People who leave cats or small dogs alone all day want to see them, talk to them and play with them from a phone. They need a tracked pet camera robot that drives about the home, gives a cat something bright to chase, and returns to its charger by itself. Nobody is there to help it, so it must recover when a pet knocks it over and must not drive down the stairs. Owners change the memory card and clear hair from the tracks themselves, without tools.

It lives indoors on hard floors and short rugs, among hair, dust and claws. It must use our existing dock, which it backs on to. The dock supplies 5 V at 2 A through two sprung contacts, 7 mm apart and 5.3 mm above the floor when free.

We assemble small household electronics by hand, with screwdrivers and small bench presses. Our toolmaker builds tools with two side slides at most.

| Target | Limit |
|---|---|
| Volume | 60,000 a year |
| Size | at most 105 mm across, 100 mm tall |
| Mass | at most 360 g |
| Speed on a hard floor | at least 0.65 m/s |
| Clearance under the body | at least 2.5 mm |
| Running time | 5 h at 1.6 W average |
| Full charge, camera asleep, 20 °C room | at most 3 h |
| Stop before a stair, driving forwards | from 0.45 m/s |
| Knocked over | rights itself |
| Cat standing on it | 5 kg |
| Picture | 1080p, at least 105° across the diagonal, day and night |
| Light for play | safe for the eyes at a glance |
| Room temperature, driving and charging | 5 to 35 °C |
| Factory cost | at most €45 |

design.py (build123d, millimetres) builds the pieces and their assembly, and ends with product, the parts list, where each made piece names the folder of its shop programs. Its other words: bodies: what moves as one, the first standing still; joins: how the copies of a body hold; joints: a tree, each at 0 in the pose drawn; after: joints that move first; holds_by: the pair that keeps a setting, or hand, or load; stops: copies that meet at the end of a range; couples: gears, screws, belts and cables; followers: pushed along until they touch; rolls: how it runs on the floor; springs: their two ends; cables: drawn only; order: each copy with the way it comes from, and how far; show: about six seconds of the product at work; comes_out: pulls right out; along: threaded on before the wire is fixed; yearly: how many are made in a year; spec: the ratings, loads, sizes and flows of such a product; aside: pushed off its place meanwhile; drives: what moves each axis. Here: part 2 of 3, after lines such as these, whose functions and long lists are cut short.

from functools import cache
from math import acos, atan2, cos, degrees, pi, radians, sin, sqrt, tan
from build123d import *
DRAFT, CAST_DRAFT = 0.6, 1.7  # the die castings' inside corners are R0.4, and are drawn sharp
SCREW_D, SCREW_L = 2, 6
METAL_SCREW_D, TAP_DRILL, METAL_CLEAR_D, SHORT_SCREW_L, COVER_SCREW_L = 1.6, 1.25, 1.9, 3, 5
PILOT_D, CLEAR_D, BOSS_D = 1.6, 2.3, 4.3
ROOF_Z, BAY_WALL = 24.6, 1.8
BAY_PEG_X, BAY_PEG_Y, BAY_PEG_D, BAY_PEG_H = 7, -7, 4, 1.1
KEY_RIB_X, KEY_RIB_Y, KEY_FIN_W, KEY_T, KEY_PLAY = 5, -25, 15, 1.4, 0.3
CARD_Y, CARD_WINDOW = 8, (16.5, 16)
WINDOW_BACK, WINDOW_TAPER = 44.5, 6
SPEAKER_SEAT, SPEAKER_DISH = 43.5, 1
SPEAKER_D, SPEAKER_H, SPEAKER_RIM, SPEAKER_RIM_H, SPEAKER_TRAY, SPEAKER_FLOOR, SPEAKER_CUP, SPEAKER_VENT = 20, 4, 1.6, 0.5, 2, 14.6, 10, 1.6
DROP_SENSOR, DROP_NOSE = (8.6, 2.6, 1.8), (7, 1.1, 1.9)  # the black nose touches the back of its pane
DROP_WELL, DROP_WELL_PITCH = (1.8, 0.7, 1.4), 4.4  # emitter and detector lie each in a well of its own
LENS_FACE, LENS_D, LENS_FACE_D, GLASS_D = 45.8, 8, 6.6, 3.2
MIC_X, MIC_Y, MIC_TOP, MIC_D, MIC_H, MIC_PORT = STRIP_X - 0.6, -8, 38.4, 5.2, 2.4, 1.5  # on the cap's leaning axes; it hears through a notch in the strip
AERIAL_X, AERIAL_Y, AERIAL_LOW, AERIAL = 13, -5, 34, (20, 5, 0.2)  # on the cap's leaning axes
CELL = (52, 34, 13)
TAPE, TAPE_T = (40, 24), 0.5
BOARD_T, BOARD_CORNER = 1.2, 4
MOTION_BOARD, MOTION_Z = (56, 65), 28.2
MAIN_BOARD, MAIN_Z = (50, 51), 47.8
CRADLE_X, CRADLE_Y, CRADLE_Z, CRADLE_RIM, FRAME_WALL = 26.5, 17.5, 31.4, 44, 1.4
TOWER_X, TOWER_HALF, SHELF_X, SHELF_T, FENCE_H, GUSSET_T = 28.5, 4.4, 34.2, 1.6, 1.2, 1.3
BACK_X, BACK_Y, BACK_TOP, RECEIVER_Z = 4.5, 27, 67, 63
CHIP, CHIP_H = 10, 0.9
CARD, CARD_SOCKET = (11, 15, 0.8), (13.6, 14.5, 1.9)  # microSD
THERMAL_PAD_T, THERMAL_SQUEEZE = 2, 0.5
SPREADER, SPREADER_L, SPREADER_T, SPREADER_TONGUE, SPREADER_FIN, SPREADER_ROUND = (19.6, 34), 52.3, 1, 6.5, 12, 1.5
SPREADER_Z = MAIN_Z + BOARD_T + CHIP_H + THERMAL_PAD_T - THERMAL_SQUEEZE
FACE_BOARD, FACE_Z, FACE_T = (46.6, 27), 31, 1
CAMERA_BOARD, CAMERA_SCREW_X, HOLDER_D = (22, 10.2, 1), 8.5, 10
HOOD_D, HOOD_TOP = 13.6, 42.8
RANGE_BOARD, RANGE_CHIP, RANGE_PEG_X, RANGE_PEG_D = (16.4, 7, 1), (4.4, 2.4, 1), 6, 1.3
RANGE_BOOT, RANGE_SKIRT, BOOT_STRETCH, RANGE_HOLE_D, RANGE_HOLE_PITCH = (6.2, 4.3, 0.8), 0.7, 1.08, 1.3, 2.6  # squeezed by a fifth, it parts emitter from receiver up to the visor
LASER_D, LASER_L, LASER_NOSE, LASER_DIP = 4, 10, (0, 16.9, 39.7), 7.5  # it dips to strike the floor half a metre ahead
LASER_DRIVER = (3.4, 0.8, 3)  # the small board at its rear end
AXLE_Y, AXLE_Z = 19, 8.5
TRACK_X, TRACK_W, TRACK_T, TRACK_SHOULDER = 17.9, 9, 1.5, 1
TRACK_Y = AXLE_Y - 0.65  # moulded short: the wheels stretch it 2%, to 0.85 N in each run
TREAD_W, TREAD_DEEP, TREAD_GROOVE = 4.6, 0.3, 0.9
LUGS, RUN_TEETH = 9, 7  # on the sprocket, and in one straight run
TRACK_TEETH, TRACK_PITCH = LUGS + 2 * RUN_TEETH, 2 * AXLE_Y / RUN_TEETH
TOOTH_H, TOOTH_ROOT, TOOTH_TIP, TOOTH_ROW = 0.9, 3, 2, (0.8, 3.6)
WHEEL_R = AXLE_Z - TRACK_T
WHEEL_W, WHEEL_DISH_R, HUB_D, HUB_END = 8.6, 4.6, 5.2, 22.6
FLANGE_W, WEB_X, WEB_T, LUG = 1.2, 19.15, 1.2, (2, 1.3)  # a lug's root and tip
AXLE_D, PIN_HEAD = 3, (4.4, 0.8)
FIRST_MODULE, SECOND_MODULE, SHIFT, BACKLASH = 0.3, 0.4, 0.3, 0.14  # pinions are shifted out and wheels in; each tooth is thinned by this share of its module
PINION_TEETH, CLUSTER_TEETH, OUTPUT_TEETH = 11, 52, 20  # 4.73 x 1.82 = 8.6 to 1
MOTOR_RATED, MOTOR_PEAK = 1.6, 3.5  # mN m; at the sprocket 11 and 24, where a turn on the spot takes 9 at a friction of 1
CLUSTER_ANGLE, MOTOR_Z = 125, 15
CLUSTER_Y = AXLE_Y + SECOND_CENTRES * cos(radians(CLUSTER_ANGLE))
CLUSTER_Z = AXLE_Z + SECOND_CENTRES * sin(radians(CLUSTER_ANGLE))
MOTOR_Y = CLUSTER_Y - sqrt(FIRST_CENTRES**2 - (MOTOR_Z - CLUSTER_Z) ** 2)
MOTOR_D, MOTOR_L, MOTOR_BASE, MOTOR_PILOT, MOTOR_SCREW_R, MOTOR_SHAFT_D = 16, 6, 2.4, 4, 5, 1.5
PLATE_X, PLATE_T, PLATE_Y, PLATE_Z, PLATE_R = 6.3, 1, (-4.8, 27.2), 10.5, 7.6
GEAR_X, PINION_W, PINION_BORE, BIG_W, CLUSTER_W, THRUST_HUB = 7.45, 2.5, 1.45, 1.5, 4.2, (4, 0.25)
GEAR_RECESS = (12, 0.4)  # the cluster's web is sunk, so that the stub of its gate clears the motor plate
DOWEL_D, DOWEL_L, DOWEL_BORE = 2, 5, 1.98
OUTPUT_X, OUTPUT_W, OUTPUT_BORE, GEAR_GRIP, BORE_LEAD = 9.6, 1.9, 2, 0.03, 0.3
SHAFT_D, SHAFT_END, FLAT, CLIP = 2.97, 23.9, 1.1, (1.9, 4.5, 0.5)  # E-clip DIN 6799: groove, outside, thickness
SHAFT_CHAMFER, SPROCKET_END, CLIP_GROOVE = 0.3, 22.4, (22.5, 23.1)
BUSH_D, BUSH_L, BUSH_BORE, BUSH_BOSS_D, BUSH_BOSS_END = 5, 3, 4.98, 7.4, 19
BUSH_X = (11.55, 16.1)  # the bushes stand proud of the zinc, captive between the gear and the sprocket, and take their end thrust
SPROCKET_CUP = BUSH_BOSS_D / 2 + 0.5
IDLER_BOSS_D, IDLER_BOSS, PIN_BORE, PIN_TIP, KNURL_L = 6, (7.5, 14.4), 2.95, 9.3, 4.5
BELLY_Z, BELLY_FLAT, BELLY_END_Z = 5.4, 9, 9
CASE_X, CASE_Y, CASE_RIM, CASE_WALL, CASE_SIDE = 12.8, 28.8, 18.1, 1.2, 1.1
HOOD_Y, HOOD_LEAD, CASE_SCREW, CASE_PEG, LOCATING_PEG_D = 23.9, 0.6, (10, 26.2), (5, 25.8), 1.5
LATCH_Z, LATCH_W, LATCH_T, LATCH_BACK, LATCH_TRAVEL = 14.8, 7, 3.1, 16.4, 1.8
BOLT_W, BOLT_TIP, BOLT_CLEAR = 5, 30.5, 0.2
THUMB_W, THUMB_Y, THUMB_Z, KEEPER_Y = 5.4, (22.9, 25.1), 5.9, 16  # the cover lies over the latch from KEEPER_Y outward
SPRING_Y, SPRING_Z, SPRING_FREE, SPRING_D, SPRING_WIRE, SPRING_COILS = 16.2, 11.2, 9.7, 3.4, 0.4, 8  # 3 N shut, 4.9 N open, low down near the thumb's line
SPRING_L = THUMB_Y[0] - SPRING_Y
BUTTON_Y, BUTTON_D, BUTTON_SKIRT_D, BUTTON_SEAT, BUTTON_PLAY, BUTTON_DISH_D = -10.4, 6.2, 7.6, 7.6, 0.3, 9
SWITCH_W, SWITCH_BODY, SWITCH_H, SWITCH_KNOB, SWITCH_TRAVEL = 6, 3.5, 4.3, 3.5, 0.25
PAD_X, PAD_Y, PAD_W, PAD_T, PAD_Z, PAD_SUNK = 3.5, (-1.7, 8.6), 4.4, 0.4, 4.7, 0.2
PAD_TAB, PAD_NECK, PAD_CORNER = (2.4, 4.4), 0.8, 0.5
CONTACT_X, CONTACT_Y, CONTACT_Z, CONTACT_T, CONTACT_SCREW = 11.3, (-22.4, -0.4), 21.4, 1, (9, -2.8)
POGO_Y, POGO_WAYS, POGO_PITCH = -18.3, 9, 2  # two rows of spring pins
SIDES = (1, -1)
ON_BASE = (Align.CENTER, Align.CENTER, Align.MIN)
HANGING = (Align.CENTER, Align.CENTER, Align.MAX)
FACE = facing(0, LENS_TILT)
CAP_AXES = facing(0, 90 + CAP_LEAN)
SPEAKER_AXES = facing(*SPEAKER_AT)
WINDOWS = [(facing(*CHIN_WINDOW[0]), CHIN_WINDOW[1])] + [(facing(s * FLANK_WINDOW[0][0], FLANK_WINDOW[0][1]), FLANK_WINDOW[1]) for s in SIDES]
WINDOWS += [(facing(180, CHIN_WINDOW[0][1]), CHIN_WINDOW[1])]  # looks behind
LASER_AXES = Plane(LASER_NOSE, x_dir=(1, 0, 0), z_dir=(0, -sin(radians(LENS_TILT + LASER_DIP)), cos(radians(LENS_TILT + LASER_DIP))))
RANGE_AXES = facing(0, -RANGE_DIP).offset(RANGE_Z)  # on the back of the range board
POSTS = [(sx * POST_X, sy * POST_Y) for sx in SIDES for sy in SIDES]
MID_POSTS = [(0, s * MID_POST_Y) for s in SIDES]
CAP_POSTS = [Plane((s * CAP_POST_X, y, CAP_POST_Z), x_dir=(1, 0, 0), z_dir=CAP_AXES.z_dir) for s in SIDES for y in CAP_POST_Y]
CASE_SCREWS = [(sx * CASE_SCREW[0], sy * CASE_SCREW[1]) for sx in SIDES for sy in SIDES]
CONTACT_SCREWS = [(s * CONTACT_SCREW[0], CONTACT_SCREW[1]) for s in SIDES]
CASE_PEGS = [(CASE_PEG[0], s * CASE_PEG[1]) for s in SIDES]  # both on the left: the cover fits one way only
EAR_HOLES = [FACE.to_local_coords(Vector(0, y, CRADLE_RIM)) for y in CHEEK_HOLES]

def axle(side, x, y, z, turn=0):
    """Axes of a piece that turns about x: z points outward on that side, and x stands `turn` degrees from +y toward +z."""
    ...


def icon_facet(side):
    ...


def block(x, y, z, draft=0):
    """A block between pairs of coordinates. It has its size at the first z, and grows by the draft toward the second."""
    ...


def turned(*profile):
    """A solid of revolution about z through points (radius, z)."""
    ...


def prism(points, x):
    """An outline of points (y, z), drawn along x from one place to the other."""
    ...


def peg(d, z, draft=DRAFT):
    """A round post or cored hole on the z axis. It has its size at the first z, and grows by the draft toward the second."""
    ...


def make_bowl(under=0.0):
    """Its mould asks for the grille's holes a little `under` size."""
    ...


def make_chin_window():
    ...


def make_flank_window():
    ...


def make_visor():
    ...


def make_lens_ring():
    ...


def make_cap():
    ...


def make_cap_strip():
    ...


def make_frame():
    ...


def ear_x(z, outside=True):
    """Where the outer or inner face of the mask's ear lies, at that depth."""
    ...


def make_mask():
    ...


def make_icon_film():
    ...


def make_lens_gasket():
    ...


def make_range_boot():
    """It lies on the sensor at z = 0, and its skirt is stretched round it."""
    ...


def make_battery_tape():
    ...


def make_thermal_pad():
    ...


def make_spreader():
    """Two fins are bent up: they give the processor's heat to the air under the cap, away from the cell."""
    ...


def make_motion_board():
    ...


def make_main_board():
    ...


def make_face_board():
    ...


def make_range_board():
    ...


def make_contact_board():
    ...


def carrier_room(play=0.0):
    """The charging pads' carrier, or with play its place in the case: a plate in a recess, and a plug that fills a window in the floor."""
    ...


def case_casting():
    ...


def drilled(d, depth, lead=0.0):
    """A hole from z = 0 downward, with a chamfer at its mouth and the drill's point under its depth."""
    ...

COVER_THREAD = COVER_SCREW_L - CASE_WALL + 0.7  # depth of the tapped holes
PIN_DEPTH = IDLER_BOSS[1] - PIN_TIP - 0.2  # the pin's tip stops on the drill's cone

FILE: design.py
@cache
def make_case():
    with BuildPart() as case:
        add(case_casting())
        for s in SIDES:
            add(axle(s, BUSH_BOSS_END, AXLE_Y, AXLE_Z) * (drilled(BUSH_BORE, BUSH_BOSS_END - OUTPUT_X, BORE_LEAD) & peg(2 * BUSH_D, (0, OUTPUT_X + 1 - BUSH_BOSS_END), 0)), mode=Mode.SUBTRACT)
            add(axle(s, IDLER_BOSS[1], -AXLE_Y, AXLE_Z) * drilled(PIN_BORE, PIN_DEPTH, BORE_LEAD), mode=Mode.SUBTRACT)
        with Locations(*[(*at, CASE_RIM) for at in CASE_SCREWS]):
            add([peg(METAL_SCREW_D, (0, -COVER_THREAD), 0), drilled(TAP_DRILL, COVER_THREAD + 1)], mode=Mode.SUBTRACT)
    return case.part


def keeper_window():
    """The way of the steel that forms the top of the front latch's keeper."""
    return block((-LATCH_W / 2 - 0.4, LATCH_W / 2 + 0.4), (CASE_WALL - HOOD_Y, 0.3 - KEEPER_Y), (CASE_RIM + CASE_WALL / 2, ROOF_Z + 1), 3) & block((-CASE_X, CASE_X), (CASE_WALL - HOOD_Y, 0), (0, ROOF_Z + 1))


@cache
def cover_casting():
    roof, flange, end = ROOF_Z - CASE_WALL, CASE_RIM + CASE_WALL, HOOD_Y - CASE_WALL
    with BuildPart() as cover:
        add(block((-CASE_X, CASE_X), (-HOOD_Y, HOOD_Y), (CASE_RIM, ROOF_Z), -CAST_DRAFT))
        chamfer(cover.edges().group_by(Axis.Z)[-1], HOOD_LEAD)
        add(block((-CASE_X, CASE_X), (-CASE_Y, CASE_Y), (CASE_RIM, flange), -CAST_DRAFT))
        add(block((-KEY_FIN_W / 2, KEY_FIN_W / 2), (CASE_Y - KEY_T, CASE_Y), (CASE_RIM, ROOF_Z - KEY_PLAY), -CAST_DRAFT))  # key fin
        add(block((CASE_SIDE - CASE_X, CASE_X - CASE_SIDE), (-end, end), (CASE_RIM, roof), -CAST_DRAFT), mode=Mode.SUBTRACT)
        add(keeper_window(), mode=Mode.SUBTRACT)
        add(block((-LATCH_W / 2, LATCH_W / 2), (-end, -KEEPER_Y), (CASE_RIM, flange)))  # keeper over the front latch's tail
        add(block((-LATCH_W / 2, LATCH_W / 2), (-end - 0.5, CONTACT_Y[0] + 0.9), (flange, CONTACT_Z - 0.05), -CAST_DRAFT))  # ledge under the contact board
        for s in SIDES:
            add(block((s * (SPRING_D / 2 + 0.2), s * LATCH_W / 2), (KEEPER_Y, end + 0.5), (CASE_RIM, roof), CAST_DRAFT))  # keepers over the rear latch's tail
            add(block((s * (PLATE_X + 0.2), s * (PLATE_X + PLATE_T + 0.8)), (MOTOR_Y - 2, MOTOR_Y + 2), (MOTOR_Z + PLATE_R, roof), CAST_DRAFT))  # holds the motor plate down
        with Locations(*CONTACT_SCREWS):
            add(peg(METAL_SCREW_D + 2.2, (CONTACT_Z + CONTACT_T, roof), CAST_DRAFT))
        with BuildSketch(Plane.XY.offset(CASE_RIM)):
            with Locations(*CASE_SCREWS):
                Circle(METAL_CLEAR_D / 2)
            with Locations(*CASE_PEGS):
                Circle(LOCATING_PEG_D / 2 + 0.1)
        extrude(amount=CASE_WALL, taper=-CAST_DRAFT, mode=Mode.SUBTRACT)
        with BuildSketch(Plane.XY.offset(roof)), Locations((0, POGO_Y)):
            RectangleRounded(POGO_WAYS * POGO_PITCH + 1.2, 2 * POGO_PITCH + 1.4, 0.6)
        extrude(amount=CASE_WALL, taper=-CAST_DRAFT, mode=Mode.SUBTRACT)
        hole = BAY_PEG_D / 2 + 0.1
        with Locations(*[(s * BAY_PEG_X, BAY_PEG_Y) for s in SIDES]):
            add(turned((0, roof), (hole - 0.3, roof), (hole, ROOF_Z - BORE_LEAD), (hole + BORE_LEAD, ROOF_Z), (0, ROOF_Z)), mode=Mode.SUBTRACT)
    return cover.part


@cache
def make_cover():
    with BuildPart() as cover:
        add(cover_casting())
        with Locations(*CONTACT_SCREWS):
            add(peg(METAL_SCREW_D, (CONTACT_Z, ROOF_Z), 0), mode=Mode.SUBTRACT)
    return cover.part


def make_pad_carrier():
    face, floor = PAD_Z + PAD_T - PAD_SUNK, BELLY_Z + CASE_WALL
    with BuildPart() as carrier:
        add(carrier_room())
        chamfer(carrier.edges().group_by(Axis.Z)[0], 0.4)
        for s in SIDES:
            add(block((s * (PAD_X - PAD_W / 2 - 0.1), s * (PAD_X + PAD_W / 2 + 0.1)), (PAD_Y[0] - 0.1, PAD_Y[1] + 0.1), (face, PAD_Z + PAD_T)), mode=Mode.SUBTRACT)
            add(block((s * (PAD_X - PAD_TAB[0] / 2 - 0.15), s * (PAD_X + PAD_TAB[0] / 2 + 0.15)), (PAD_Y[0] - 0.1, PAD_Y[0] + 1), (face, floor)), mode=Mode.SUBTRACT)
    return carrier.part


def make_motor_plate():
    """Drawn in its side view: x is the robot's y, y its z."""
    with BuildPart() as plate:
        with BuildSketch() as outline:
            with Locations((PLATE_Y[0], PLATE_Z)):
                Rectangle(PLATE_Y[1] - PLATE_Y[0], CASE_RIM - PLATE_Z, align=Align.MIN)
            with Locations((MOTOR_Y, MOTOR_Z)):
                Circle(PLATE_R)
            fillet(outline.vertices(), 0.5)
            with Locations((MOTOR_Y, MOTOR_Z)):
                Circle(MOTOR_PILOT / 2 + 0.03, mode=Mode.SUBTRACT)
                with Locations(*[(0, s * MOTOR_SCREW_R) for s in SIDES]):
                    Circle(METAL_CLEAR_D / 2, mode=Mode.SUBTRACT)
            with Locations((CLUSTER_Y, CLUSTER_Z)):
                Circle(DOWEL_BORE / 2, mode=Mode.SUBTRACT)
        extrude(amount=PLATE_T)
    return plate.part


@cache
def gear_outline(module, teeth, shift):
    """A spur gear of 20 degrees with a tooth on its x axis."""
    pitch, angle = module * teeth / 2, radians(20)
    base, tip, root = pitch * cos(angle), pitch + module * (1 + shift), pitch - module * (1.25 - shift)

    def flank(radius, way):
        roll = acos(min(base / radius, 1))
        half = module * (pi / 2 + 2 * shift * tan(angle) - BACKLASH) / (2 * pitch) + tan(angle) - angle - tan(roll) + roll
        return radius * cos(half), way * radius * sin(half)

    with BuildSketch() as tooth:
        with BuildLine():
            foot = max(base, root - 0.1)
            Polyline(flank(foot, -1), flank(root - 0.3, -1), flank(root - 0.3, 1), flank(foot, 1))
            for way in SIDES:
                ThreePointArc(flank(foot, way), flank((foot + tip) / 2, way), flank(tip, way))
            RadiusArc(flank(tip, -1), flank(tip, 1), -tip)
        make_face()
    with BuildSketch() as gear:
        Circle(root)
        with PolarLocations(0, teeth):
            add(tooth.sketch)
    return gear.sketch


def flatted(d, flat):
    """The section of a shaft or its hole, with a flat toward +x."""
    with BuildSketch() as section:
        Circle(d / 2)
        with Locations((flat, 0)):
            Rectangle(d, d, align=(Align.MIN, Align.CENTER), mode=Mode.SUBTRACT)
    return section.sketch


def gear_bore(d, width, lead):
    """A round bore with a lead-in at both ends."""
    return turned((0, 0), (d / 2 + lead, 0), (d / 2, lead), (d / 2, width - lead), (d / 2 + lead, width), (0, width))


@cache
def make_pinion():
    with BuildPart() as pinion:
        extrude(gear_outline(FIRST_MODULE, PINION_TEETH, SHIFT), amount=PINION_W)
        add(gear_bore(PINION_BORE, PINION_W, BORE_LEAD), mode=Mode.SUBTRACT)
    return pinion.part


@cache
def make_cluster_gear():
    with BuildPart() as gear:
        Cylinder(THRUST_HUB[0] / 2, THRUST_HUB[1], align=ON_BASE)
        with BuildSketch(Plane.XY.offset(THRUST_HUB[1])):
            add(gear_outline(FIRST_MODULE, CLUSTER_TEETH, -SHIFT))
        extrude(amount=BIG_W)
        with BuildSketch(Plane.XY.offset(THRUST_HUB[1])):
            add(gear_outline(SECOND_MODULE, PINION_TEETH, SHIFT))
        extrude(amount=CLUSTER_W - THRUST_HUB[1])
        with BuildSketch(Plane.XY.offset(THRUST_HUB[1])):
            Circle(GEAR_RECESS[0] / 2)
            Circle(THRUST_HUB[0] / 2, mode=Mode.SUBTRACT)
        extrude(amount=GEAR_RECESS[1], mode=Mode.SUBTRACT)
        add(peg(DOWEL_D + 0.1, (0, CLUSTER_W), 0), mode=Mode.SUBTRACT)
    return gear.part


@cache
def make_output_gear():
    with BuildPart() as gear:
        extrude(gear_outline(SECOND_MODULE, OUTPUT_TEETH, -SHIFT), amount=OUTPUT_W)
        add(gear_bore(OUTPUT_BORE, OUTPUT_W, BORE_LEAD), mode=Mode.SUBTRACT)
    return gear.part


def make_output_shaft():
    """Drawn along z at its distances from the robot's middle. The gear is pressed on up to the shoulder."""
    r, seat, groove, edge, shoulder = SHAFT_D / 2, (OUTPUT_BORE + GEAR_GRIP) / 2, CLIP[0] / 2, SHAFT_CHAMFER, OUTPUT_X + OUTPUT_W
    with BuildPart() as shaft:
        add(turned((0, OUTPUT_X), (seat - edge, OUTPUT_X), (seat, OUTPUT_X + edge), (seat, shoulder), (r - 0.1, shoulder), (r, shoulder + 0.1), (r, CLIP_GROOVE[0]), (groove, CLIP_GROOVE[0]),
                   (groove, CLIP_GROOVE[1]), (r, CLIP_GROOVE[1]), (r, SHAFT_END - edge), (r - edge, SHAFT_END), (0, SHAFT_END)))
        add(block((FLAT, AXLE_D), (-AXLE_D, AXLE_D), (WEB_X, SHAFT_END)), mode=Mode.SUBTRACT)
    return shaft.part


def wheel(drum, cup, hub_from, hub_to):
    """A dished wheel with a flange that runs between the track's rows of teeth, drawn along z at its distances from the robot's middle."""
    inner, outer, slope = TRACK_X - WHEEL_W / 2, TRACK_X + WHEEL_W / 2, WHEEL_W / 2 * tan(radians(DRAFT))
    flange, hub, back = (TRACK_X - FLANGE_W / 2, TRACK_X + FLANGE_W / 2), HUB_D / 2, WEB_X + WEB_T
    inside = [(0, WEB_X)] if hub_from == WEB_X else [(0, hub_from), (hub - 0.1, hub_from), (hub, WEB_X)]
    return turned(*inside, (cup, WEB_X), (cup + 0.1, inner), (drum - slope, inner), (drum, flange[0]), (WHEEL_R, flange[0]), (WHEEL_R, flange[1]), (drum, flange[1]),
                  (drum - slope, outer), (WHEEL_DISH_R, outer), (WHEEL_DISH_R - 0.5, back), (hub, back), (hub - 0.1, hub_to - 0.3), (hub - 0.4, hub_to), (0, hub_to))


@cache
def make_sprocket():
    root = WHEEL_R - TOOTH_H - 0.15
    with BuildPart() as sprocket:
        add(wheel(root, SPROCKET_CUP, WEB_X, SPROCKET_END))
        with BuildSketch(Plane.XY.offset(TRACK_X)), PolarLocations(0, LUGS):
            Polygon((root - 0.3, -LUG[0] / 2), (WHEEL_R - 0.15, -LUG[1] / 2), (WHEEL_R - 0.15, LUG[1] / 2), (root - 0.3, LUG[0] / 2), align=None)
        extrude(amount=WHEEL_W / 2, both=True, taper=DRAFT)
        extrude(flatted(AXLE_D, FLAT + 0.015), amount=SHAFT_END, mode=Mode.SUBTRACT)
        chamfer([edge for edge in sprocket.edges().filter_by_position(Axis.Z, WEB_X - 0.01, WEB_X + 0.01) if (edge.position_at(0) - (0, 0, WEB_X)).length < AXLE_D / 2 + 0.01], BORE_LEAD)
    return sprocket.part


def make_idler():
    with BuildPart() as idler:
        add(wheel(WHEEL_R - TOOTH_H, WHEEL_DISH_R - 0.1, IDLER_BOSS[1] + 0.15, HUB_END - PIN_HEAD[1] - 0.15))
        add(peg(AXLE_D + 0.2, (0, HUB_END), 0), mode=Mode.SUBTRACT)
    return idler.part


def make_idler_pin():
    r, under = AXLE_D / 2, HUB_END - PIN_HEAD[1]
    with BuildPart() as pin:
        add(turned((0, PIN_TIP), (r - 0.3, PIN_TIP), (r, PIN_TIP + 0.3), (r, under), (PIN_HEAD[0] / 2, under), (PIN_HEAD[0] / 2, HUB_END - 0.3), (PIN_HEAD[0] / 2 - 0.3, HUB_END), (0, HUB_END)))
    return pin.part


def round_track(run):
    """A place on the track's inner face, `run` pitches on from its rear end; x points outward there."""
    quarter = LUGS / 4
    half, run = divmod((run + quarter) % TRACK_TEETH, TRACK_TEETH / 2)
    angle, along = (90 * (run / quarter - 1), 0) if run < 2 * quarter else (90, (run - 2 * quarter) * 2 * TRACK_Y / RUN_TEETH)
    return Rot(0, 0, 180 * half) * Pos(TRACK_Y - along, 0) * Rot(0, 0, angle) * Pos(WHEEL_R, 0)


@cache
def make_track():
    """Drawn unstretched, in its side view."""
    with BuildPart() as track:
        with BuildSketch():
            SlotCenterToCenter(2 * TRACK_Y, 2 * AXLE_Z)
        extrude(amount=TRACK_W / 2, both=True)
        fillet(track.faces().filter_by(Plane.XY).edges(), TRACK_SHOULDER)
        with BuildSketch():
            SlotCenterToCenter(2 * TRACK_Y, 2 * WHEEL_R)
        extrude(amount=TRACK_W / 2, both=True, mode=Mode.SUBTRACT)
        with BuildSketch(*[Plane.XY.offset(z) for z in (TOOTH_ROW[0], -TOOTH_ROW[1])]), Locations(*[round_track(k + 0.5) for k in range(TRACK_TEETH)]):
            Polygon((0.2, TOOTH_ROOT / 2 + 0.1), (-TOOTH_H, TOOTH_TIP / 2), (-TOOTH_H, -TOOTH_TIP / 2), (0.2, -TOOTH_ROOT / 2 - 0.1), align=None)
        extrude(amount=TOOTH_ROW[1] - TOOTH_ROW[0])
        with BuildSketch(), Locations(*[round_track(k / 2 + 0.25) * Pos(TRACK_T, 0) for k in range(2 * TRACK_TEETH)]):
            Rectangle(2 * TREAD_DEEP, TREAD_GROOVE)
        extrude(amount=TREAD_W / 2, both=True, mode=Mode.SUBTRACT)
    return track.part


def make_latch():
    """The rear latch, in place: a bolt with a lead-in, a long forked tail that guides it, and a tab for the thumb with a spigot for the spring."""
    top, shoulder = LATCH_Z + LATCH_T, CASE_Y - CASE_WALL
    underside = LATCH_Z + BOLT_CLEAR  # it passes over the bay's ledge
    with BuildPart() as latch:
        add(block((-LATCH_W / 2, LATCH_W / 2), (LATCH_BACK, shoulder), (LATCH_Z, top)))
        add(prism([(shoulder, LATCH_Z), (CASE_Y - 0.2, LATCH_Z), (CASE_Y, underside), (BOLT_TIP, underside), (BOLT_TIP, underside + 0.6), (CASE_Y + 0.1, top), (shoulder, top)],
                  (-BOLT_W / 2, BOLT_W / 2)))
        add(block((-SPRING_D / 2 - 0.2, SPRING_D / 2 + 0.2), (LATCH_BACK, THUMB_Y[0]), (LATCH_Z, top)), mode=Mode.SUBTRACT)
        add(block((-THUMB_W / 2, THUMB_W / 2), THUMB_Y, (LATCH_Z, THUMB_Z), -CAST_DRAFT))
        add(block((-SPRING_D / 2 - 0.1, SPRING_D / 2 + 0.1), (THUMB_Y[0], THUMB_Y[0] + 1), (LATCH_Z, SPRING_Z - SPRING_D / 2)))  # square seat for the spring
        add(Plane((0, THUMB_Y[0], SPRING_Z), z_dir=(0, -1, 0)) * peg(SPRING_D - 2 * SPRING_WIRE - 0.2, (0, 3.5), -2))
    return latch.part


def make_latch_spring():
    with BuildPart() as spring:
        add(peg(SPRING_D, (0, SPRING_L), 0))
        add(peg(SPRING_D - 2 * SPRING_WIRE, (0, SPRING_L), 0), mode=Mode.SUBTRACT)
    return spring.part


def make_power_button():
    face, top = BELLY_Z + 0.2, CONTACT_Z - SWITCH_H - BUTTON_PLAY
    with BuildPart() as button:
        add(turned((0, face), (BUTTON_D / 2 - 0.3, face), (BUTTON_D / 2, face + 0.3), (BUTTON_D / 2, BUTTON_SEAT), (BUTTON_SKIRT_D / 2, BUTTON_SEAT),
                   (BUTTON_SKIRT_D / 2, BUTTON_SEAT + 1), (0, BUTTON_SEAT + 1)))
        with BuildSketch(Plane.XY.offset(BUTTON_SEAT + 1)):  # a cross of ribs reaches up to the switch
            Rectangle(BUTTON_SKIRT_D - 0.2, 1.2)
            Rectangle(1.2, BUTTON_SKIRT_D - 0.2)
        extrude(amount=top - BUTTON_SEAT - 1, taper=DRAFT)
    return button.part


def make_charging_pad():
    """Its face lies at z = 0; a tab is bent up at its front end, through the case's floor."""
    heel = PAD_Y[0] + 2 * PAD_T
    with BuildPart() as pad:
        add(block((-PAD_W / 2, PAD_W / 2), (heel + PAD_NECK, PAD_Y[1]), (0, PAD_T)))
        fillet(pad.edges().filter_by(Axis.Z).group_by(Axis.Y)[0], PAD_CORNER)
        with BuildSketch(Plane.YZ):
            with BuildLine():
                Polyline((heel, 0), (heel + 1, 0), (heel + 1, PAD_T), (heel, PAD_T))
                RadiusArc((heel, PAD_T), (heel - PAD_T, 2 * PAD_T), PAD_T)
                Polyline((heel - PAD_T, 2 * PAD_T), (heel - PAD_T, PAD_TAB[1]), (PAD_Y[0], PAD_TAB[1]), (PAD_Y[0], 2 * PAD_T))
                RadiusArc((PAD_Y[0], 2 * PAD_T), (heel, 0), -2 * PAD_T)
            make_face()
        extrude(amount=PAD_TAB[0] / 2, both=True)
    return pad.part


# ---------------------------------------------------------------- bought parts


def pan_screw(d, length, head, tip):
    with BuildPart() as screw:
        add(turned((0, -length), (tip[0] / 2, -length), (d / 2, tip[1] - length), (d / 2, 0), (head[0] / 2, 0), (head[0] / 2, head[1]), (0, head[1])))
        fillet(screw.edges().group_by(Axis.Z)[-1], head[1] / 2)
        with BuildSketch(Plane.XY.offset(head[1])):
            Rectangle(d, d / 5)
            Rectangle(d / 5, d)
        extrude(amount=-head[1] / 2, mode=Mode.SUBTRACT)
    return screw.part


def make_screw():
    return pan_screw(SCREW_D, SCREW_L, (3.8, 1.66), (0.4, 1.6))


def make_metal_screw(length):
    return pan_screw(METAL_SCREW_D, length, (3.2, 1.3), (1.2, 0.2))


def make_dowel():
    with BuildPart() as dowel:
        Cylinder(DOWEL_D / 2, DOWEL_L, align=ON_BASE)
        chamfer(dowel.edges().filter_by(GeomType.CIRCLE), 0.2)
    return dowel.part


def make_clip():
    groove, outside, thickness = CLIP
    with BuildPart() as clip:
        with BuildSketch():
            Circle(outside / 2)
            Circle(groove / 2, mode=Mode.SUBTRACT)
            Polygon((0, -0.8), (0.75, -0.8), (outside / 2, -1.1), (outside / 2, 1.1), (0.75, 0.8), (0, 0.8), align=None, mode=Mode.SUBTRACT)
        extrude(amount=thickness)
    return clip.part


def make_bush():
    with BuildPart() as bush:
        Cylinder(BUSH_D / 2, BUSH_L, align=ON_BASE)
        chamfer(bush.edges().filter_by(GeomType.CIRCLE), 0.2)
        Hole(AXLE_D / 2)
    return bush.part


def make_stator():
    """Its mounting face lies at z = 0; nine wound poles stand behind the base."""
    with BuildPart() as stator:
        Cylinder(MOTOR_D / 2, MOTOR_BASE, align=HANGING)
        Cylinder(MOTOR_PILOT / 2, PLATE_T - 0.2, align=ON_BASE)
        with BuildSketch(Plane.XY.offset(-MOTOR_BASE)):
            Circle(MOTOR_D / 2 - 1.6)
            with PolarLocations(MOTOR_D / 2 - 2, 9, start_angle=10):
                Rectangle(5, 1.6, mode=Mode.SUBTRACT)
        extrude(amount=MOTOR_BASE + 0.9 - MOTOR_L)
        Hole(MOTOR_SHAFT_D / 2 + 0.015)
        with Locations(*[(0, s * MOTOR_SCREW_R) for s in SIDES]):
            Cylinder(METAL_SCREW_D / 2, MOTOR_BASE + 0.3, align=HANGING, mode=Mode.SUBTRACT)
    return stator.part


def make_rotor():
    r, bell, end = MOTOR_SHAFT_D / 2, MOTOR_D / 2, GEAR_X + PINION_W - PLATE_X
    with BuildPart() as rotor:
        add(turned((0, -MOTOR_L), (bell - 0.3, -MOTOR_L), (bell, 0.3 - MOTOR_L), (bell, -MOTOR_BASE - 0.3), (bell - 1.4, -MOTOR_BASE - 0.3), (bell - 1.4, 0.6 - MOTOR_L),
                   (r + 0.8, 0.6 - MOTOR_L), (r + 0.8, 0.85 - MOTOR_L), (r, 0.85 - MOTOR_L), (r, end - 0.2), (r - 0.2, end), (0, end)))
    return rotor.part


def make_switch():
    with BuildPart() as switch:
        Box(SWITCH_W, SWITCH_W, SWITCH_BODY, align=ON_BASE)
        with GridLocations(7.5, 4.5, 2, 2):
            Box(1.5, 0.7, 0.3, align=ON_BASE)
        with Locations((0, 0, SWITCH_BODY)):
            Cylinder(SWITCH_KNOB / 2 + 0.1, 2 * (SWITCH_H - SWITCH_BODY + SWITCH_TRAVEL), mode=Mode.SUBTRACT)
    return switch.part


def make_switch_knob():
    with BuildPart() as knob:
        add(peg(SWITCH_KNOB, (2 * SWITCH_BODY - SWITCH_H, SWITCH_H), 0))
    return knob.part


def make_cell():
    with BuildPart() as cell:
        Box(*CELL, align=ON_BASE)
        fillet(cell.edges().filter_by(Axis.X), 2.5)
    return cell.part


def make_camera():
    """Sensor board and lens holder, on the face's axes."""
    board = FACE_Z + FACE_T
    with BuildPart() as camera:
        with BuildSketch(Plane.XY.offset(board)):
            RectangleRounded(*CAMERA_BOARD[:2], 1)
            with Locations(*[(s * CAMERA_SCREW_X, 0) for s in SIDES]):
                Circle(CLEAR_D / 2, mode=Mode.SUBTRACT)
        extrude(amount=CAMERA_BOARD[2])
        add(peg(HOLDER_D, (board + CAMERA_BOARD[2], LENS_FACE - 4), 0))
        add(peg(LENS_D, (board + 3, LENS_FACE), 0), mode=Mode.SUBTRACT)
    return camera.part


def make_lens_barrel():
    r = LENS_D / 2
    with BuildPart() as barrel:
        add(turned((0, LENS_FACE - 9), (r, LENS_FACE - 9), (r, LENS_FACE - 0.6), (LENS_FACE_D / 2, LENS_FACE - 0.6), (LENS_FACE_D / 2, LENS_FACE), (LENS_FACE_D / 2 - 0.6, LENS_FACE),
                   (GLASS_D / 2, LENS_FACE - 0.4), (GLASS_D / 2, LENS_FACE - 1.4), (0, LENS_FACE - 1.4)))
    return barrel.part


def make_lens_glass():
    with BuildPart() as glass:
        with BuildSketch(Plane.XZ):
            with BuildLine():
                Polyline((0, LENS_FACE - 0.1), (0, LENS_FACE - 1.4), (GLASS_D / 2, LENS_FACE - 1.4), (GLASS_D / 2, LENS_FACE - 0.6))
                TangentArc((0, LENS_FACE - 0.1), (GLASS_D / 2, LENS_FACE - 0.6), tangent=(1, 0))
            make_face()
        revolve(axis=Axis.Z)
    return glass.part


def make_laser():
    with BuildPart() as laser:
        Cylinder(LASER_D / 2, LASER_L - LASER_DRIVER[2], align=HANGING)
        Hole(1, 1)
    return laser.part


def make_laser_driver():
    with BuildPart() as driver, Locations((0, 0, -LASER_L)):
        Box(*LASER_DRIVER, align=ON_BASE)
    return driver.part


def make_speaker_basket():
    a, b, g = SPEAKER_D / 2 - SPEAKER_RIM - 0.8, SPEAKER_FLOOR / 2, -SPEAKER_RIM_H
    with BuildPart() as basket:
        with BuildSketch(Plane.XZ):  # 0.5 mm sheet, pressed to a tray with a flat rim
            with BuildLine():
                Polyline((0, -SPEAKER_TRAY), (b, -SPEAKER_TRAY), (a, g), (SPEAKER_D / 2, g), (SPEAKER_D / 2, g - 0.5), (a + 0.5, g - 0.5),
                         (b + 0.4, -SPEAKER_TRAY - 0.5), (0, -SPEAKER_TRAY - 0.5), close=True)
            make_face()
        revolve(axis=Axis.Z)
        with PolarLocations((SPEAKER_CUP + SPEAKER_FLOOR) / 4, 6):
            Cylinder(SPEAKER_VENT / 2, 100, mode=Mode.SUBTRACT)
        with Locations((0, 0, -SPEAKER_H)):
            Cylinder(SPEAKER_CUP / 2, SPEAKER_H - SPEAKER_TRAY, align=(Align.CENTER, Align.CENTER, Align.MIN))  # the magnet in its cup
        fillet(basket.edges().group_by(Axis.Z)[0], 0.5)
    return basket.part


def make_speaker_cone():
    a, g, c = SPEAKER_D / 2 - SPEAKER_RIM, -SPEAKER_RIM_H, SPEAKER_CUP * 0.36
    roll, low = 0.07 * SPEAKER_D, -SPEAKER_TRAY + 0.6
    with BuildPart() as cone:
        with BuildSketch(Plane.XZ):  # rim, roll, cone and dome: one curve drawn twice, 0.25 mm apart
            with BuildLine():
                for up in (0, 0.25):
                    Line((a - 0.02, g + up), (a - 0.8, g + up))
                    ThreePointArc((a - 0.8, g + up), (a - 0.8 - roll / 2, g + up + 0.1 * roll), (a - 0.8 - roll, g + up))
                    Line((a - 0.8 - roll, g + up), (c, low + up))
                    ThreePointArc((c, low + up), (c / 2, low + up + 0.19 * c), (0, low + up + 0.25 * c))
                Line((a - 0.02, g), (a - 0.02, g + 0.25))
                Line((0, low + 0.25 * c), (0, low + 0.25 * c + 0.25))
            make_face()
        revolve(axis=Axis.Z)
    return cone.part


def make_speaker_gasket():
    with BuildPart() as gasket:
        Cylinder(SPEAKER_D / 2, SPEAKER_RIM_H, align=(Align.CENTER, Align.CENTER, Align.MAX))
        Cylinder(SPEAKER_D / 2 - SPEAKER_RIM, SPEAKER_RIM_H, align=(Align.CENTER, Align.CENTER, Align.MAX), mode=Mode.SUBTRACT)
    return gasket.part


def make_speaker_terminals():
    wide = (SPEAKER_FLOOR - SPEAKER_CUP) / 2 - 0.6
    with BuildPart() as terminals:
        with Locations((0, -(SPEAKER_FLOOR + SPEAKER_CUP) / 4, -SPEAKER_TRAY - 0.5)):
            Box(SPEAKER_CUP * 0.38, wide, 0.6, align=(Align.CENTER, Align.CENTER, Align.MAX))
        with Locations((-SPEAKER_CUP * 0.1, -(SPEAKER_FLOOR + SPEAKER_CUP) / 4, -SPEAKER_TRAY - 1.1), (SPEAKER_CUP * 0.1, -(SPEAKER_FLOOR + SPEAKER_CUP) / 4, -SPEAKER_TRAY - 1.1)):
            Cylinder(min(wide, SPEAKER_CUP * 0.2) * 0.4, 0.2, align=(Align.CENTER, Align.CENTER, Align.MAX))  # solder
    return terminals.part


def make_microphone():
    with BuildPart() as microphone:
        Cylinder(MIC_D / 2 - 0.03, MIC_H, align=HANGING)
        Hole(MIC_PORT / 2, 0.6)
    return microphone.part


def make_aerial():
    with BuildPart() as aerial:
        Box(*AERIAL, align=ON_BASE)
    return aerial.part


def make_drop_sensor():
    with BuildPart() as sensor:
        Box(*DROP_SENSOR, align=HANGING)
        Box(*DROP_NOSE, align=ON_BASE)
        with Locations((0, 0, DROP_NOSE[2])), GridLocations(DROP_WELL_PITCH, 0, 2, 1):
            Box(*DROP_WELL, align=HANGING, mode=Mode.SUBTRACT)
    return sensor.part


def make_range_sensor():
    with BuildPart() as sensor:
        Box(*RANGE_CHIP, align=ON_BASE)
        with Locations((0, 0, RANGE_CHIP[2])), GridLocations(RANGE_HOLE_PITCH, 0, 2, 1):
            Hole(0.4, 0.2)
    return sensor.part


def make_rear_receiver():
    with BuildPart() as receiver:
        Box(20, 7, 1, align=ON_BASE)
        with Locations(*[(s * 6, 0, 1) for s in SIDES]):
            Box(5, 4, 2.5, align=ON_BASE)
            with Locations((0, 0, 2.2)):
                Sphere(1.7)
    return receiver.part


def make_processor():
    with BuildPart() as chip:
        Box(CHIP, CHIP, CHIP_H, align=ON_BASE)
    return chip.part

def make_spring_pins():
    """It hangs from z = 0, with its pins pressed in to their working height."""
    with BuildPart() as pins:
        Box(POGO_WAYS * POGO_PITCH, 2 * POGO_PITCH, 2.5, align=HANGING)
        with GridLocations(POGO_PITCH, POGO_PITCH, POGO_WAYS, 2):
            Cylinder(0.4, MOTION_Z - CONTACT_Z - CONTACT_T, align=HANGING)
    return pins.part


def make_card_socket():
    with BuildPart() as socket:
        Box(*CARD_SOCKET, align=HANGING)
        with Locations((0, 0, -0.8)):
            Box(CARD[0] + 0.1, CARD[1] + 1, CARD_SOCKET[2], align=HANGING, mode=Mode.SUBTRACT)
        with Locations(*[(s * CARD[0] / 2, 0, -CARD_SOCKET[2]) for s in SIDES]):  # the rims of its hinged lid
            Box(1, 9, CARD_SOCKET[2] - 0.85 - CARD[2], align=ON_BASE)
    return socket.part


def make_card():
    with BuildPart() as card:
        Box(*CARD, align=HANGING)
        fillet(card.edges().filter_by(Axis.Z), 0.8)
    return card.part


# ---------------------------------------------------------------- places


def meshed(turn, teeth, mate_teeth, toward):
    """How far the mate stands turned, if it lies in the direction `toward` from a gear that stands at `turn`."""
    return toward + 180 + 180 / mate_teeth - (turn - toward) * teeth / mate_teeth


CLUSTER_TURN = meshed(0, OUTPUT_TEETH, PINION_TEETH, CLUSTER_ANGLE)
PINION_TURN = meshed(CLUSTER_TURN, CLUSTER_TEETH, PINION_TEETH, degrees(atan2(MOTOR_Z - CLUSTER_Z, MOTOR_Y - CLUSTER_Y)))
MOTORS = [axle(s, PLATE_X, MOTOR_Y, MOTOR_Z) for s in SIDES]
REAR_AXLES = [axle(s, 0, AXLE_Y, AXLE_Z) for s in SIDES]
FRONT_AXLES = [axle(s, 0, -AXLE_Y, AXLE_Z) for s in SIDES]
ENDS = (Rot(0, 0, 0), Rot(0, 0, 180))
UPWARD = Rot(180, 0, 0)
MAIN_TOP, MOTION_TOP, CELL_Z = MAIN_Z + BOARD_T, MOTION_Z + BOARD_T, CRADLE_Z + FRAME_WALL + TAPE_T
SWITCH_AT = Pos(0, BUTTON_Y, CONTACT_Z) * UPWARD
SPEAKER_AT_SEAT = SPEAKER_AXES.offset(SPEAKER_SEAT).location
MIC_AT = CAP_AXES * Pos(MIC_X, MIC_Y, MIC_TOP)
AERIAL_AT = CAP_AXES * Pos(AERIAL_X + 0.04, AERIAL_Y, AERIAL_LOW + 0.5 + AERIAL[1] / 2) * Plane.YZ.location * Rot(-DRAFT, 0, 0)
RECEIVER_AT = Plane((0, BACK_Y + FRAME_WALL - 0.2 + (BACK_TOP - RECEIVER_Z) * tan(radians(DRAFT)), RECEIVER_Z), x_dir=(-1, 0, 0), z_dir=(0, 1, tan(radians(DRAFT))))

if __name__ == "__main__":
    screw, short_screw, cover_screw = make_screw(), make_metal_screw(SHORT_SCREW_L), make_metal_screw(COVER_SCREW_L)
    assembly = Compound(children=[
        Pos() * make_case(),  # Drive case-1
        Pos() * make_cover(),  # Drive cover-1
        *[Pos(*at, CASE_RIM + CASE_WALL) * cover_screw for at in CASE_SCREWS],  # Cover screw
        *[Plane.YZ.offset(s * (PLATE_X + PLATE_T / 2) - PLATE_T / 2) * make_motor_plate() for s in SIDES],  # Motor plate
        *[axes * make_stator() for axes in MOTORS],  # Motor stator
        *[axle(s, PLATE_X, MOTOR_Y, MOTOR_Z, PINION_TURN) * make_rotor() for s in SIDES],  # Motor rotor
        *[axes * Pos(0, s * MOTOR_SCREW_R, PLATE_T) * short_screw for axes in MOTORS for s in SIDES],  # Motor screw, thread lock
        *[axle(s, GEAR_X, MOTOR_Y, MOTOR_Z, PINION_TURN) * make_pinion() for s in SIDES],  # Pinion
        *[axle(s, PLATE_X, CLUSTER_Y, CLUSTER_Z) * make_dowel() for s in SIDES],  # Cluster dowel
        *[axle(s, GEAR_X, CLUSTER_Y, CLUSTER_Z, CLUSTER_TURN) * make_cluster_gear() for s in SIDES],  # Cluster gear
        *[axes.offset(OUTPUT_X) * make_output_gear() for axes in REAR_AXLES],  # Output gear
        *[axes * make_output_shaft() for axes in REAR_AXLES],  # Output shaft
        *[axes.offset(x) * make_bush() for axes in REAR_AXLES for x in BUSH_X],  # Bush
        *[axes * make_sprocket() for axes in REAR_AXLES],  # Sprocket
        *[axes.offset(CLIP_GROOVE[0] + 0.05) * make_clip() for axes in REAR_AXLES],  # Sprocket clip
        *[axes * make_idler() for axes in FRONT_AXLES],  # Idler
        *[axes * make_idler_pin() for axes in FRONT_AXLES],  # Idler pin
        *[axle(s, TRACK_X, 0, AXLE_Z) * make_track() for s in SIDES],  # Track
        *[end * make_latch() for end in ENDS],  # Latch
        *[end * Pos(0, SPRING_Y, SPRING_Z) * Rot(-90, 0, 0) * make_latch_spring() for end in ENDS],  # Latch spring
        Pos(0, BUTTON_Y) * make_power_button(),  # Power button-1
        Pos() * make_pad_carrier(),  # Pad carrier-1
        *[Pos(s * PAD_X, 0, PAD_Z) * make_charging_pad() for s in SIDES],  # Charging pad
        Pos(0, 0, CONTACT_Z) * make_contact_board(),  # Contact board-1
        *[Pos(*at, CONTACT_Z) * UPWARD * short_screw for at in CONTACT_SCREWS],  # Contact board screw
        SWITCH_AT * make_switch(),  # Power switch-1
        SWITCH_AT * make_switch_knob(),  # Power switch knob-1
        Pos() * make_bowl(),  # Bowl-1
        Pos() * make_visor(),  # Visor-1
        Pos() * make_cap(),  # Cap-1
        Pos() * make_cap_strip(),  # Cap strip-1
        FACE * make_lens_ring(),  # Lens ring-1
        *[WINDOWS[n][0] * make_chin_window() for n in (0, 3)],  # Chin window
        *[axes * make_flank_window() for axes, size in WINDOWS[1:3]],  # Flank window
        *[axes.offset(WINDOW_BACK) * make_drop_sensor() for axes, size in WINDOWS],  # Drop sensor
        SPEAKER_AT_SEAT * make_speaker_basket(),  # Speaker basket-1
        SPEAKER_AT_SEAT * make_speaker_cone(),  # Speaker cone-1
        SPEAKER_AT_SEAT * make_speaker_gasket(),  # Speaker gasket-1
        SPEAKER_AT_SEAT * make_speaker_terminals(),  # Speaker terminals-1
        MIC_AT * make_microphone(),  # Microphone-1
        AERIAL_AT * make_aerial(),  # Antenna-1
        Pos() * make_frame(),  # Frame-1
        *[Pos(*at, ROOF_Z) * UPWARD * screw for at in POSTS],  # Bowl screw
        *[axes.offset(-SHELF_T) * UPWARD * screw for axes in CAP_POSTS],  # Cap screw
        Pos(0, 0, MOTION_Z) * make_motion_board(),  # Motion board-1
        *[Pos(*at, MOTION_Z) * UPWARD * screw for at in MID_POSTS],  # Motion board screw
        Pos(0, POGO_Y, MOTION_Z) * make_spring_pins(),  # Spring pin block-1
        Pos(0, CARD_Y, MOTION_Z) * make_card_socket(),  # Card socket-1
        Pos(0, CARD_Y, MOTION_Z - 0.8) * make_card(),  # Memory card-1
        Pos(0, 0, CELL_Z - TAPE_T) * make_battery_tape(),  # Battery tape-1
        Pos(0, 0, CELL_Z) * make_cell(),  # Battery-1
        Pos(0, 0, MAIN_Z) * make_main_board(),  # Main board-1
        *[Pos(*at, MAIN_TOP) * screw for at in POSTS],  # Main board screw
        Pos(0, 0, MAIN_TOP) * make_processor(),  # Processor-1
        Pos(0, 0, MAIN_TOP + CHIP_H) * make_thermal_pad(),  # Thermal pad-1
        Pos(0, 0, SPREADER_Z) * make_spreader(),  # Heat spreader-1
        *[Pos(*at, SPREADER_Z + SPREADER_T) * screw for at in MID_POSTS],  # Spreader screw
        RECEIVER_AT * make_rear_receiver(),  # Rear docking receiver-1
        FACE * make_mask(),  # Light mask-1
        *[FACE * Plane((s * ear_x(at.Z), at.Y, at.Z), z_dir=(s, 0, 0)).location * screw for s in SIDES for at in EAR_HOLES],  # Mask screw
        FACE.offset(FACE_Z) * make_face_board(),  # Face board-1
        *[FACE * Pos(s * CAMERA_SCREW_X, 0, FACE_Z) * UPWARD * screw for s in SIDES],  # Camera screw
        FACE * make_camera(),  # Camera-1
        FACE * make_lens_barrel(),  # Lens barrel-1
        FACE * make_lens_glass(),  # Lens glass-1
        FACE.offset(HOOD_TOP) * make_lens_gasket(),  # Lens gasket-1
        *[FACE * icon_facet(s).location * make_icon_film() for s in SIDES],  # Icon film
        RANGE_AXES * make_range_board(),  # Range board-1
        RANGE_AXES.offset(RANGE_BOARD[2]) * make_range_sensor(),  # Range sensor-1
        RANGE_AXES.offset(RANGE_BOARD[2] + RANGE_CHIP[2]) * make_range_boot(),  # Range boot-1
        FACE * LASER_AXES.location * make_laser(),  # Laser-1
        FACE * LASER_AXES.location * make_laser_driver(),  # Laser driver-1
    ])


# ---------------------------------------------------------------- product


def copies(name, *numbers):
    return [f"{name}-{n}" for n in numbers]


def upto(name, count):
    return copies(name, *range(1, count + 1))


def xyz(point):
    return [round(v, 3) for v in Vector(point)]


def made(name, material, finish, **more):
    return {name: {"folder": name.lower().replace(" ", "_"), "material": material, "finish": finish, **more}}


def bought(names, unit, finish, grams, **more):
    return {name: {"bought": unit, "finish": finish, "grams": grams, **more} for name in names.split(", ")}


def put(what, way, travel=30):
    return {"put": [what] if isinstance(what, str) else what, "from": xyz(way), "travel": travel}


def group(name, *steps):
    return [{"group": name, "steps": [{"put": steps[0]}, *steps[1:]]}]


def lead(d, finish, body, *points):
    return {"d": d, "finish": finish, "through": [[body, xyz(p)] for p in points]}


def leads(d, finishes, body, across, *points):
    """Cores side by side along one way; `across` is the step from core to core at its start and at its end, or at each of its points."""
    steps = across if len(across) > 2 else [Vector(across[0]) + (Vector(across[1]) - across[0]) * i / (len(points) - 1) for i in range(len(points))]
    return [lead(d, finish, body, *[Vector(p) + Vector(step) * (k - (len(finishes) - 1) / 2) for p, step in zip(points, steps)]) for k, finish in enumerate(finishes)]


def within(axes, *point):
    return (axes * Pos(*point)).position if isinstance(axes, Location) else axes.from_local_coords(point)


def drop_terminal(n):
    return within(WINDOWS[n][0], 0, 0, WINDOW_BACK - DROP_SENSOR[2])


# The bowl's leads are long enough to be plugged with the bowl held 30 clear, and the drive module's with its cover lying beside it
CHIN_LEAD = ((1.2, -34.8, 21.6), (6, -33.8, 21.9), (12.7, -33.8, 23.2), (14, -35.1, 26.9), (10.6, -37.2, 29.4), (3, -37.9, 27.9), (-4, -38.9, 29.1), (-8, -36.4, 30.9))
FLANK_LEAD = ((29.6, -2.5, 15), (31.5, 3, 19), (33.5, 10, 23.5), (34.5, 11, 30), (34.5, 3, 33.5), (34.5, -9, 33), (34.5, -19, 31.6), (32, -23.9, 31))
SPEAKER_LEAD = ((-4, 36.5, 33.5), (-13, 35, 34.5), (-18, 34.5, 40), (-13, 34.5, 45.5), (-1, 35, 46.5), (5, 34.5, 48), (8.2, 31, 50.2))
MOTOR_LEAD = ((5.2, -0.9, 18.9), (5, -4, 19.8), (5.4, -8.5, 19.6), (5.5, -13.5, 19.3), (6.1, -18.5, 20.3), (7.6, -21.9, 17.9), (8.8, -21.5, 14.1), (8.9, -17.1, 12.3), (8.4, -13.8, 15.1))
PAD_LEAD = ((2.3, -3.1, 11.6), (3.4, -5.9, 12.7), (5.4, -8, 11.2), (8.4, -11.5, 8.7), (10.4, -14.3, 13.2), (8.4, -11.1, 16.2), (4, -6.4, 12.7), (1, -3.9, 15.7))
LINK_FLEX = ((27.5, 42), (28, 50), (27, 60), (22, 66), (15, 66), (12.3, 61))
FACE_FLEX = ((-18.6, 55), (-16.2, 58), (-17, 64), (-13, 68), (-8.6, 65), (-7.8, 59))
CAMERA_FLEX = ((0, -20, 65), (0, -16, 66), (-1.6, -12.1, 66), (-5.5, -10.5, 66), (-14, -10.5, 66), (-19, -10.5, 63), (-20, -10.5, 59))  # cut to an L: it turns in its own plane
BATTERY_LEAD = ((CELL[1] / 2, 40), (20.5, 40.8), (23.5, 44), (27.3, 44.8), (29.3, 42), (27.8, 39), (24.6, 36.8))
BATTERY_CORES = ("red rubber", "red rubber", "white rubber", "black rubber", "black rubber")
RANGE_CORES = ("black rubber", "yellow rubber", "white rubber", "red rubber")
PAIR, WHITE_FLEX, AMBER_FLEX = ("red rubber", "black rubber"), ("white plastic",), ("#c98a2b plastic",)
UP, DOWN, AHEAD = Vector(0, 0, 1), Vector(0, 0, -1), FACE.z_dir
HANDS = (("left", 1, 1), ("right", 2, -1))  # name, copy, side
LATCHES = (("rear latch", 1, 1), ("front latch", 2, -1))
TOP_SPEED = 650  # mm a second, both ways: the drop guard is always on
MOTOR = f"flat brushless outrunner motor 16 x 6, 3.7 V, 2800 Kv, {MOTOR_RATED} mNm rated, {MOTOR_PEAK} mNm peak, with knurled 1.5 shaft, Hall sensor encoder and 8-way JST SH lead"
SWITCH = "tactile switch 6 x 6 x 4.3, surface mount, 1.6 N"
SPEAKER = "small loudspeaker 20 x 4, 8 ohm, 0.5 W"
SPEAKER_PARTS = [f"Speaker {part}-1" for part in ("basket", "cone", "gasket", "terminals")]
WINDOW_COPIES = ("Chin window-1", "Flank window-1", "Flank window-2", "Chin window-2")
CAMERA = "camera module 1080p for day and night, 118 degree lens M8 x 0.35 that passes daylight and 850 nm, MIPI flex lead"
LASER = "laser module 650 nm, 3 V, 0.4 mW, 4 x 10, with driver and JST SH lead"
LENS_THREAD = {"d": LENS_D, "pitch": 0.35, "from": [0, 0, LENS_FACE - 4], "to": [0, 0, LENS_FACE - 9]}
SCREW = {"bought": f"TAPPING {SCREW_D}x{SCREW_L}"}

BALL = ["Bowl-1", "Visor-1", "Cap-1", "Cap strip-1", "Lens ring-1", *upto("Chin window", 2), *upto("Flank window", 2), *upto("Drop sensor", 4), *SPEAKER_PARTS, "Microphone-1", "Antenna-1",
        "Frame-1", *upto("Bowl screw", 4), *upto("Cap screw", 4), "Motion board-1",
        *upto("Motion board screw", 2), "Spring pin block-1", "Card socket-1", "Memory card-1", "Battery tape-1", "Battery-1", "Main board-1", *upto("Main board screw", 4),
        "Processor-1", "Thermal pad-1", "Heat spreader-1", *upto("Spreader screw", 2), "Rear docking receiver-1", "Light mask-1", *upto("Mask screw", 4), "Face board-1",
        *upto("Camera screw", 2), "Camera-1", "Lens barrel-1", "Lens glass-1", "Lens gasket-1", *upto("Icon film", 2), "Range board-1", "Range sensor-1", "Range boot-1", "Laser-1", "Laser driver-1"]

product = {
    "name": "Enabot EBO Air tracked pet camera robot",
    "yearly": 60000,
    "pieces": {
        **made("Bowl", "PC-ABS", "white plastic"),
        **made("Visor", "PC", "glossy black plastic"),  # smoked: it passes infrared, the laser and the icons' light
        **made("Cap", "PC-ABS", "white plastic"),
        **made("Cap strip", "PC", "#26262a plastic"),
        **made("Lens ring", "ABS", "#85878d plastic"),
        **made("Chin window", "PC", "#d4d4d8 plastic"),  # all four windows are polished and clear, and look pale in the white bowl
        **made("Flank window", "PC", "#d4d4d8 plastic"),
        **made("Frame", "PC-ABS", "#303236 plastic"),
        **made("Light mask", "ABS", "black plastic"),
        **made("Icon film", "PET", "#e8e8e8 plastic"),  # a diffuser with the symbols printed on it
        **made("Lens gasket", "foam", "black foam"),
        **made("Range boot", "silicone", "black rubber"),
        **made("Battery tape", "foam", "grey foam"),
        **made("Heat spreader", "aluminium 5052-H32", "black anodised aluminium"),
        **made("Motion board", "FR4", "green"),
        **made("Main board", "FR4", "green"),
        **made("Face board", "FR4", "green"),
        **made("Range board", "FR4", "green"),
        **made("Contact board", "FR4", "green"),
        **made("Drive case", "zinc", "#e4e4e4 paint"),
        **made("Drive cover", "zinc", "zinc"),
        **made("Pad carrier", "PC-ABS", "#e4e4e4 plastic"),
        **made("Motor plate", "stainless steel 430", "stainless steel"),
        **made("Pinion", "brass C360", "brass"),
        **made("Cluster gear", "acetal (POM)", "white plastic"),
        **made("Output gear", "brass C360", "brass"),
        **made("Output shaft", "stainless steel 303", "stainless steel"),
        **made("Sprocket", "acetal (POM)", "black plastic"),
        **made("Idler", "acetal (POM)", "black plastic"),
        **made("Idler pin", "stainless steel 304", "blackened steel"),
        **made("Track", "silicone", "black rubber"),
        **made("Latch", "acetal (POM)", "#b8babf plastic"),
        **made("Latch spring", "stainless steel 304", "stainless steel"),
        **made("Power button", "ABS", "#b8babf plastic"),
        **made("Charging pad", "brass C260", "gold"),
        **{name: SCREW for name in ("Cap screw", "Bowl screw", "Motion board screw", "Main board screw", "Spreader screw", "Mask screw", "Camera screw")},
        "Cover screw": {"bought": f"ISO7045 M{METAL_SCREW_D}x{COVER_SCREW_L}"},
        **{name: {"bought": f"ISO7045 M{METAL_SCREW_D}x{SHORT_SCREW_L}"} for name in ("Motor screw, thread lock", "Contact board screw")},
        "Cluster dowel": {"bought": f"ISO2338 {DOWEL_D}x{DOWEL_L}"},
        "Sprocket clip": {"bought": f"DIN6799 {CLIP[0]}"},
        **bought("Motor stator", MOTOR, "dark grey paint", 3.6, threads=[{"male": False, "d": METAL_SCREW_D, "pitch": 0.35, "from": [0, s * MOTOR_SCREW_R, 0],
                                                                         "to": [0, s * MOTOR_SCREW_R, -MOTOR_BASE - 0.3]} for s in SIDES]),
        **bought("Motor rotor", MOTOR, "steel", 2.4),
        **bought("Bush", f"sintered bronze bush {AXLE_D} x {BUSH_D} x {BUSH_L}", "bronze", 0.25, material="sintered bronze"),
        **bought("Power switch, Power switch knob", SWITCH, "black plastic", 0.15),
        **bought("Battery", "lithium polymer battery 3.7 V 2.5 Ah, 52 x 34 x 13, with protection circuit, 68k thermistor (B 4150) and 5-way JST SH lead", "aluminium", 48),
        **bought("Camera", CAMERA, "black plastic", 1.5, threads=[{"male": False, **LENS_THREAD}]),
        **bought("Lens barrel", CAMERA, "#3c3e44 plastic", 0.7, threads=[{"male": True, **LENS_THREAD}]),
        **bought("Lens glass", CAMERA, "#1d2b33 glass", 0.02, material="glass"),
        **bought("Laser", LASER, "brass", 0.6),
        **bought("Laser driver", LASER, "green", 0.05, material="epoxy board with solder pads"),
        **bought("Speaker basket", SPEAKER, "zinc steel", 2.4, material="zinc steel"),
        **bought("Speaker cone", SPEAKER, "black", 0.08, material="paper or polyester film", flexible=True),
        **bought("Speaker gasket", SPEAKER, "grey", 0.04, material="grey board"),
        **bought("Speaker terminals", SPEAKER, "green", 0.01, material="epoxy board with solder pads"),
        **bought("Microphone", "electret microphone capsule 4 x 1.5 in a rubber boot, with JST SH lead", "black rubber", 0.2),
        **bought("Antenna", "adhesive flex antenna 2.4 and 5 GHz, 20 x 5, with U.FL lead", "black plastic", 0.05),
        **bought("Drop sensor", "reflective infrared sensor module 3.3 V, emitter and detector in separate wells, with JST SH lead", "black plastic", 0.3),
        **bought("Range sensor", "time-of-flight sensor VL53L4CD, 4.4 x 2.4 x 1, surface mount", "black plastic", 0.02),
        **bought("Rear docking receiver", "twin infrared receiver module 38 kHz, 3.3 V, with JST SH lead", "black plastic", 0.7),
        **bought("Processor", "camera processor with stacked memory, QFN-88 10 x 10, 0.7 W", "black plastic", 0.25),
        **bought("Thermal pad", f"self-adhesive acrylic rubber thermal pad {CHIP} x {CHIP} x {THERMAL_PAD_T}, 3 W/mK", "#8fb4d9 rubber", 0.4, material="rubber"),
        **bought("Spring pin block", "spring pin connector 2 x 9, 2 mm pitch, 6.9 high with 1.4 of stroke, 0.4 N and 2 A a pin, surface mount", "gold", 0.7),
        **bought("Card socket", "microSD socket with hinged lid, surface mount", "steel", 0.4),
        **bought("Memory card", "microSD card 32 GB", "black plastic", 0.25),
    },
    "bodies": {
        "drive module": ["Drive case-1"],
        **{f"{hand} sprocket": [f"{name}-{n}" for name in ("Sprocket", "Output shaft", "Output gear", "Sprocket clip")] for hand, n, s in HANDS},
        **{f"{hand} cluster": [f"Cluster gear-{n}"] for hand, n, s in HANDS},
        **{f"{hand} rotor": [f"Motor rotor-{n}", f"Pinion-{n}"] for hand, n, s in HANDS},
        **{f"{hand} idler": [f"Idler-{n}"] for hand, n, s in HANDS},
        **{name: [f"Latch-{n}"] for name, n, s in LATCHES},
        "power button": ["Power button-1"],
        "switch knob": ["Power switch knob-1"],
        "ball": BALL,
    },
    "joins": [
        *[[f"{a}-{n}", f"{b}-{n}", "press"] for hand, n, s in HANDS for a, b in (("Pinion", "Motor rotor"), ("Cluster dowel", "Motor plate"), ("Output gear", "Output shaft"))],
        *[[copy, "Drive case-1", "press"] for copy in upto("Bush", 4) + upto("Idler pin", 2)],
        *[[copy, "Pad carrier-1", "glue"] for copy in (*upto("Charging pad", 2), "Drive case-1")],
        ["Power switch-1", "Contact board-1", "solder"],
        *[[copy, "Bowl-1", "glue"] for copy in (*WINDOW_COPIES, "Speaker gasket-1")],
        *[[f"Drop sensor-{n}", window, "glue"] for n, window in enumerate(WINDOW_COPIES, 1)],
        ["Lens ring-1", "Visor-1", "glue"], ["Lens glass-1", "Lens barrel-1", "glue"],
        *[[copy, "Cap-1", "glue"] for copy in ("Cap strip-1", "Microphone-1", "Antenna-1", "Visor-1")],  # the visor is bonded all round its tongue
        ["Battery tape-1", "Frame-1", "glue"], ["Battery-1", "Battery tape-1", "glue"], ["Rear docking receiver-1", "Frame-1", "glue"],
        ["Spring pin block-1", "Motion board-1", "solder"], ["Card socket-1", "Motion board-1", "solder"], ["Processor-1", "Main board-1", "solder"],
        ["Memory card-1", "Card socket-1", "snap"],  # the socket's hinged lid shuts over the card and slides to lock
        ["Thermal pad-1", "Processor-1", "glue"], ["Range sensor-1", "Range board-1", "solder"],
        *[[copy, "Light mask-1", "glue"] for copy in ("Lens gasket-1", "Icon film-1", "Icon film-2", "Laser-1", "Range board-1")],
    ],
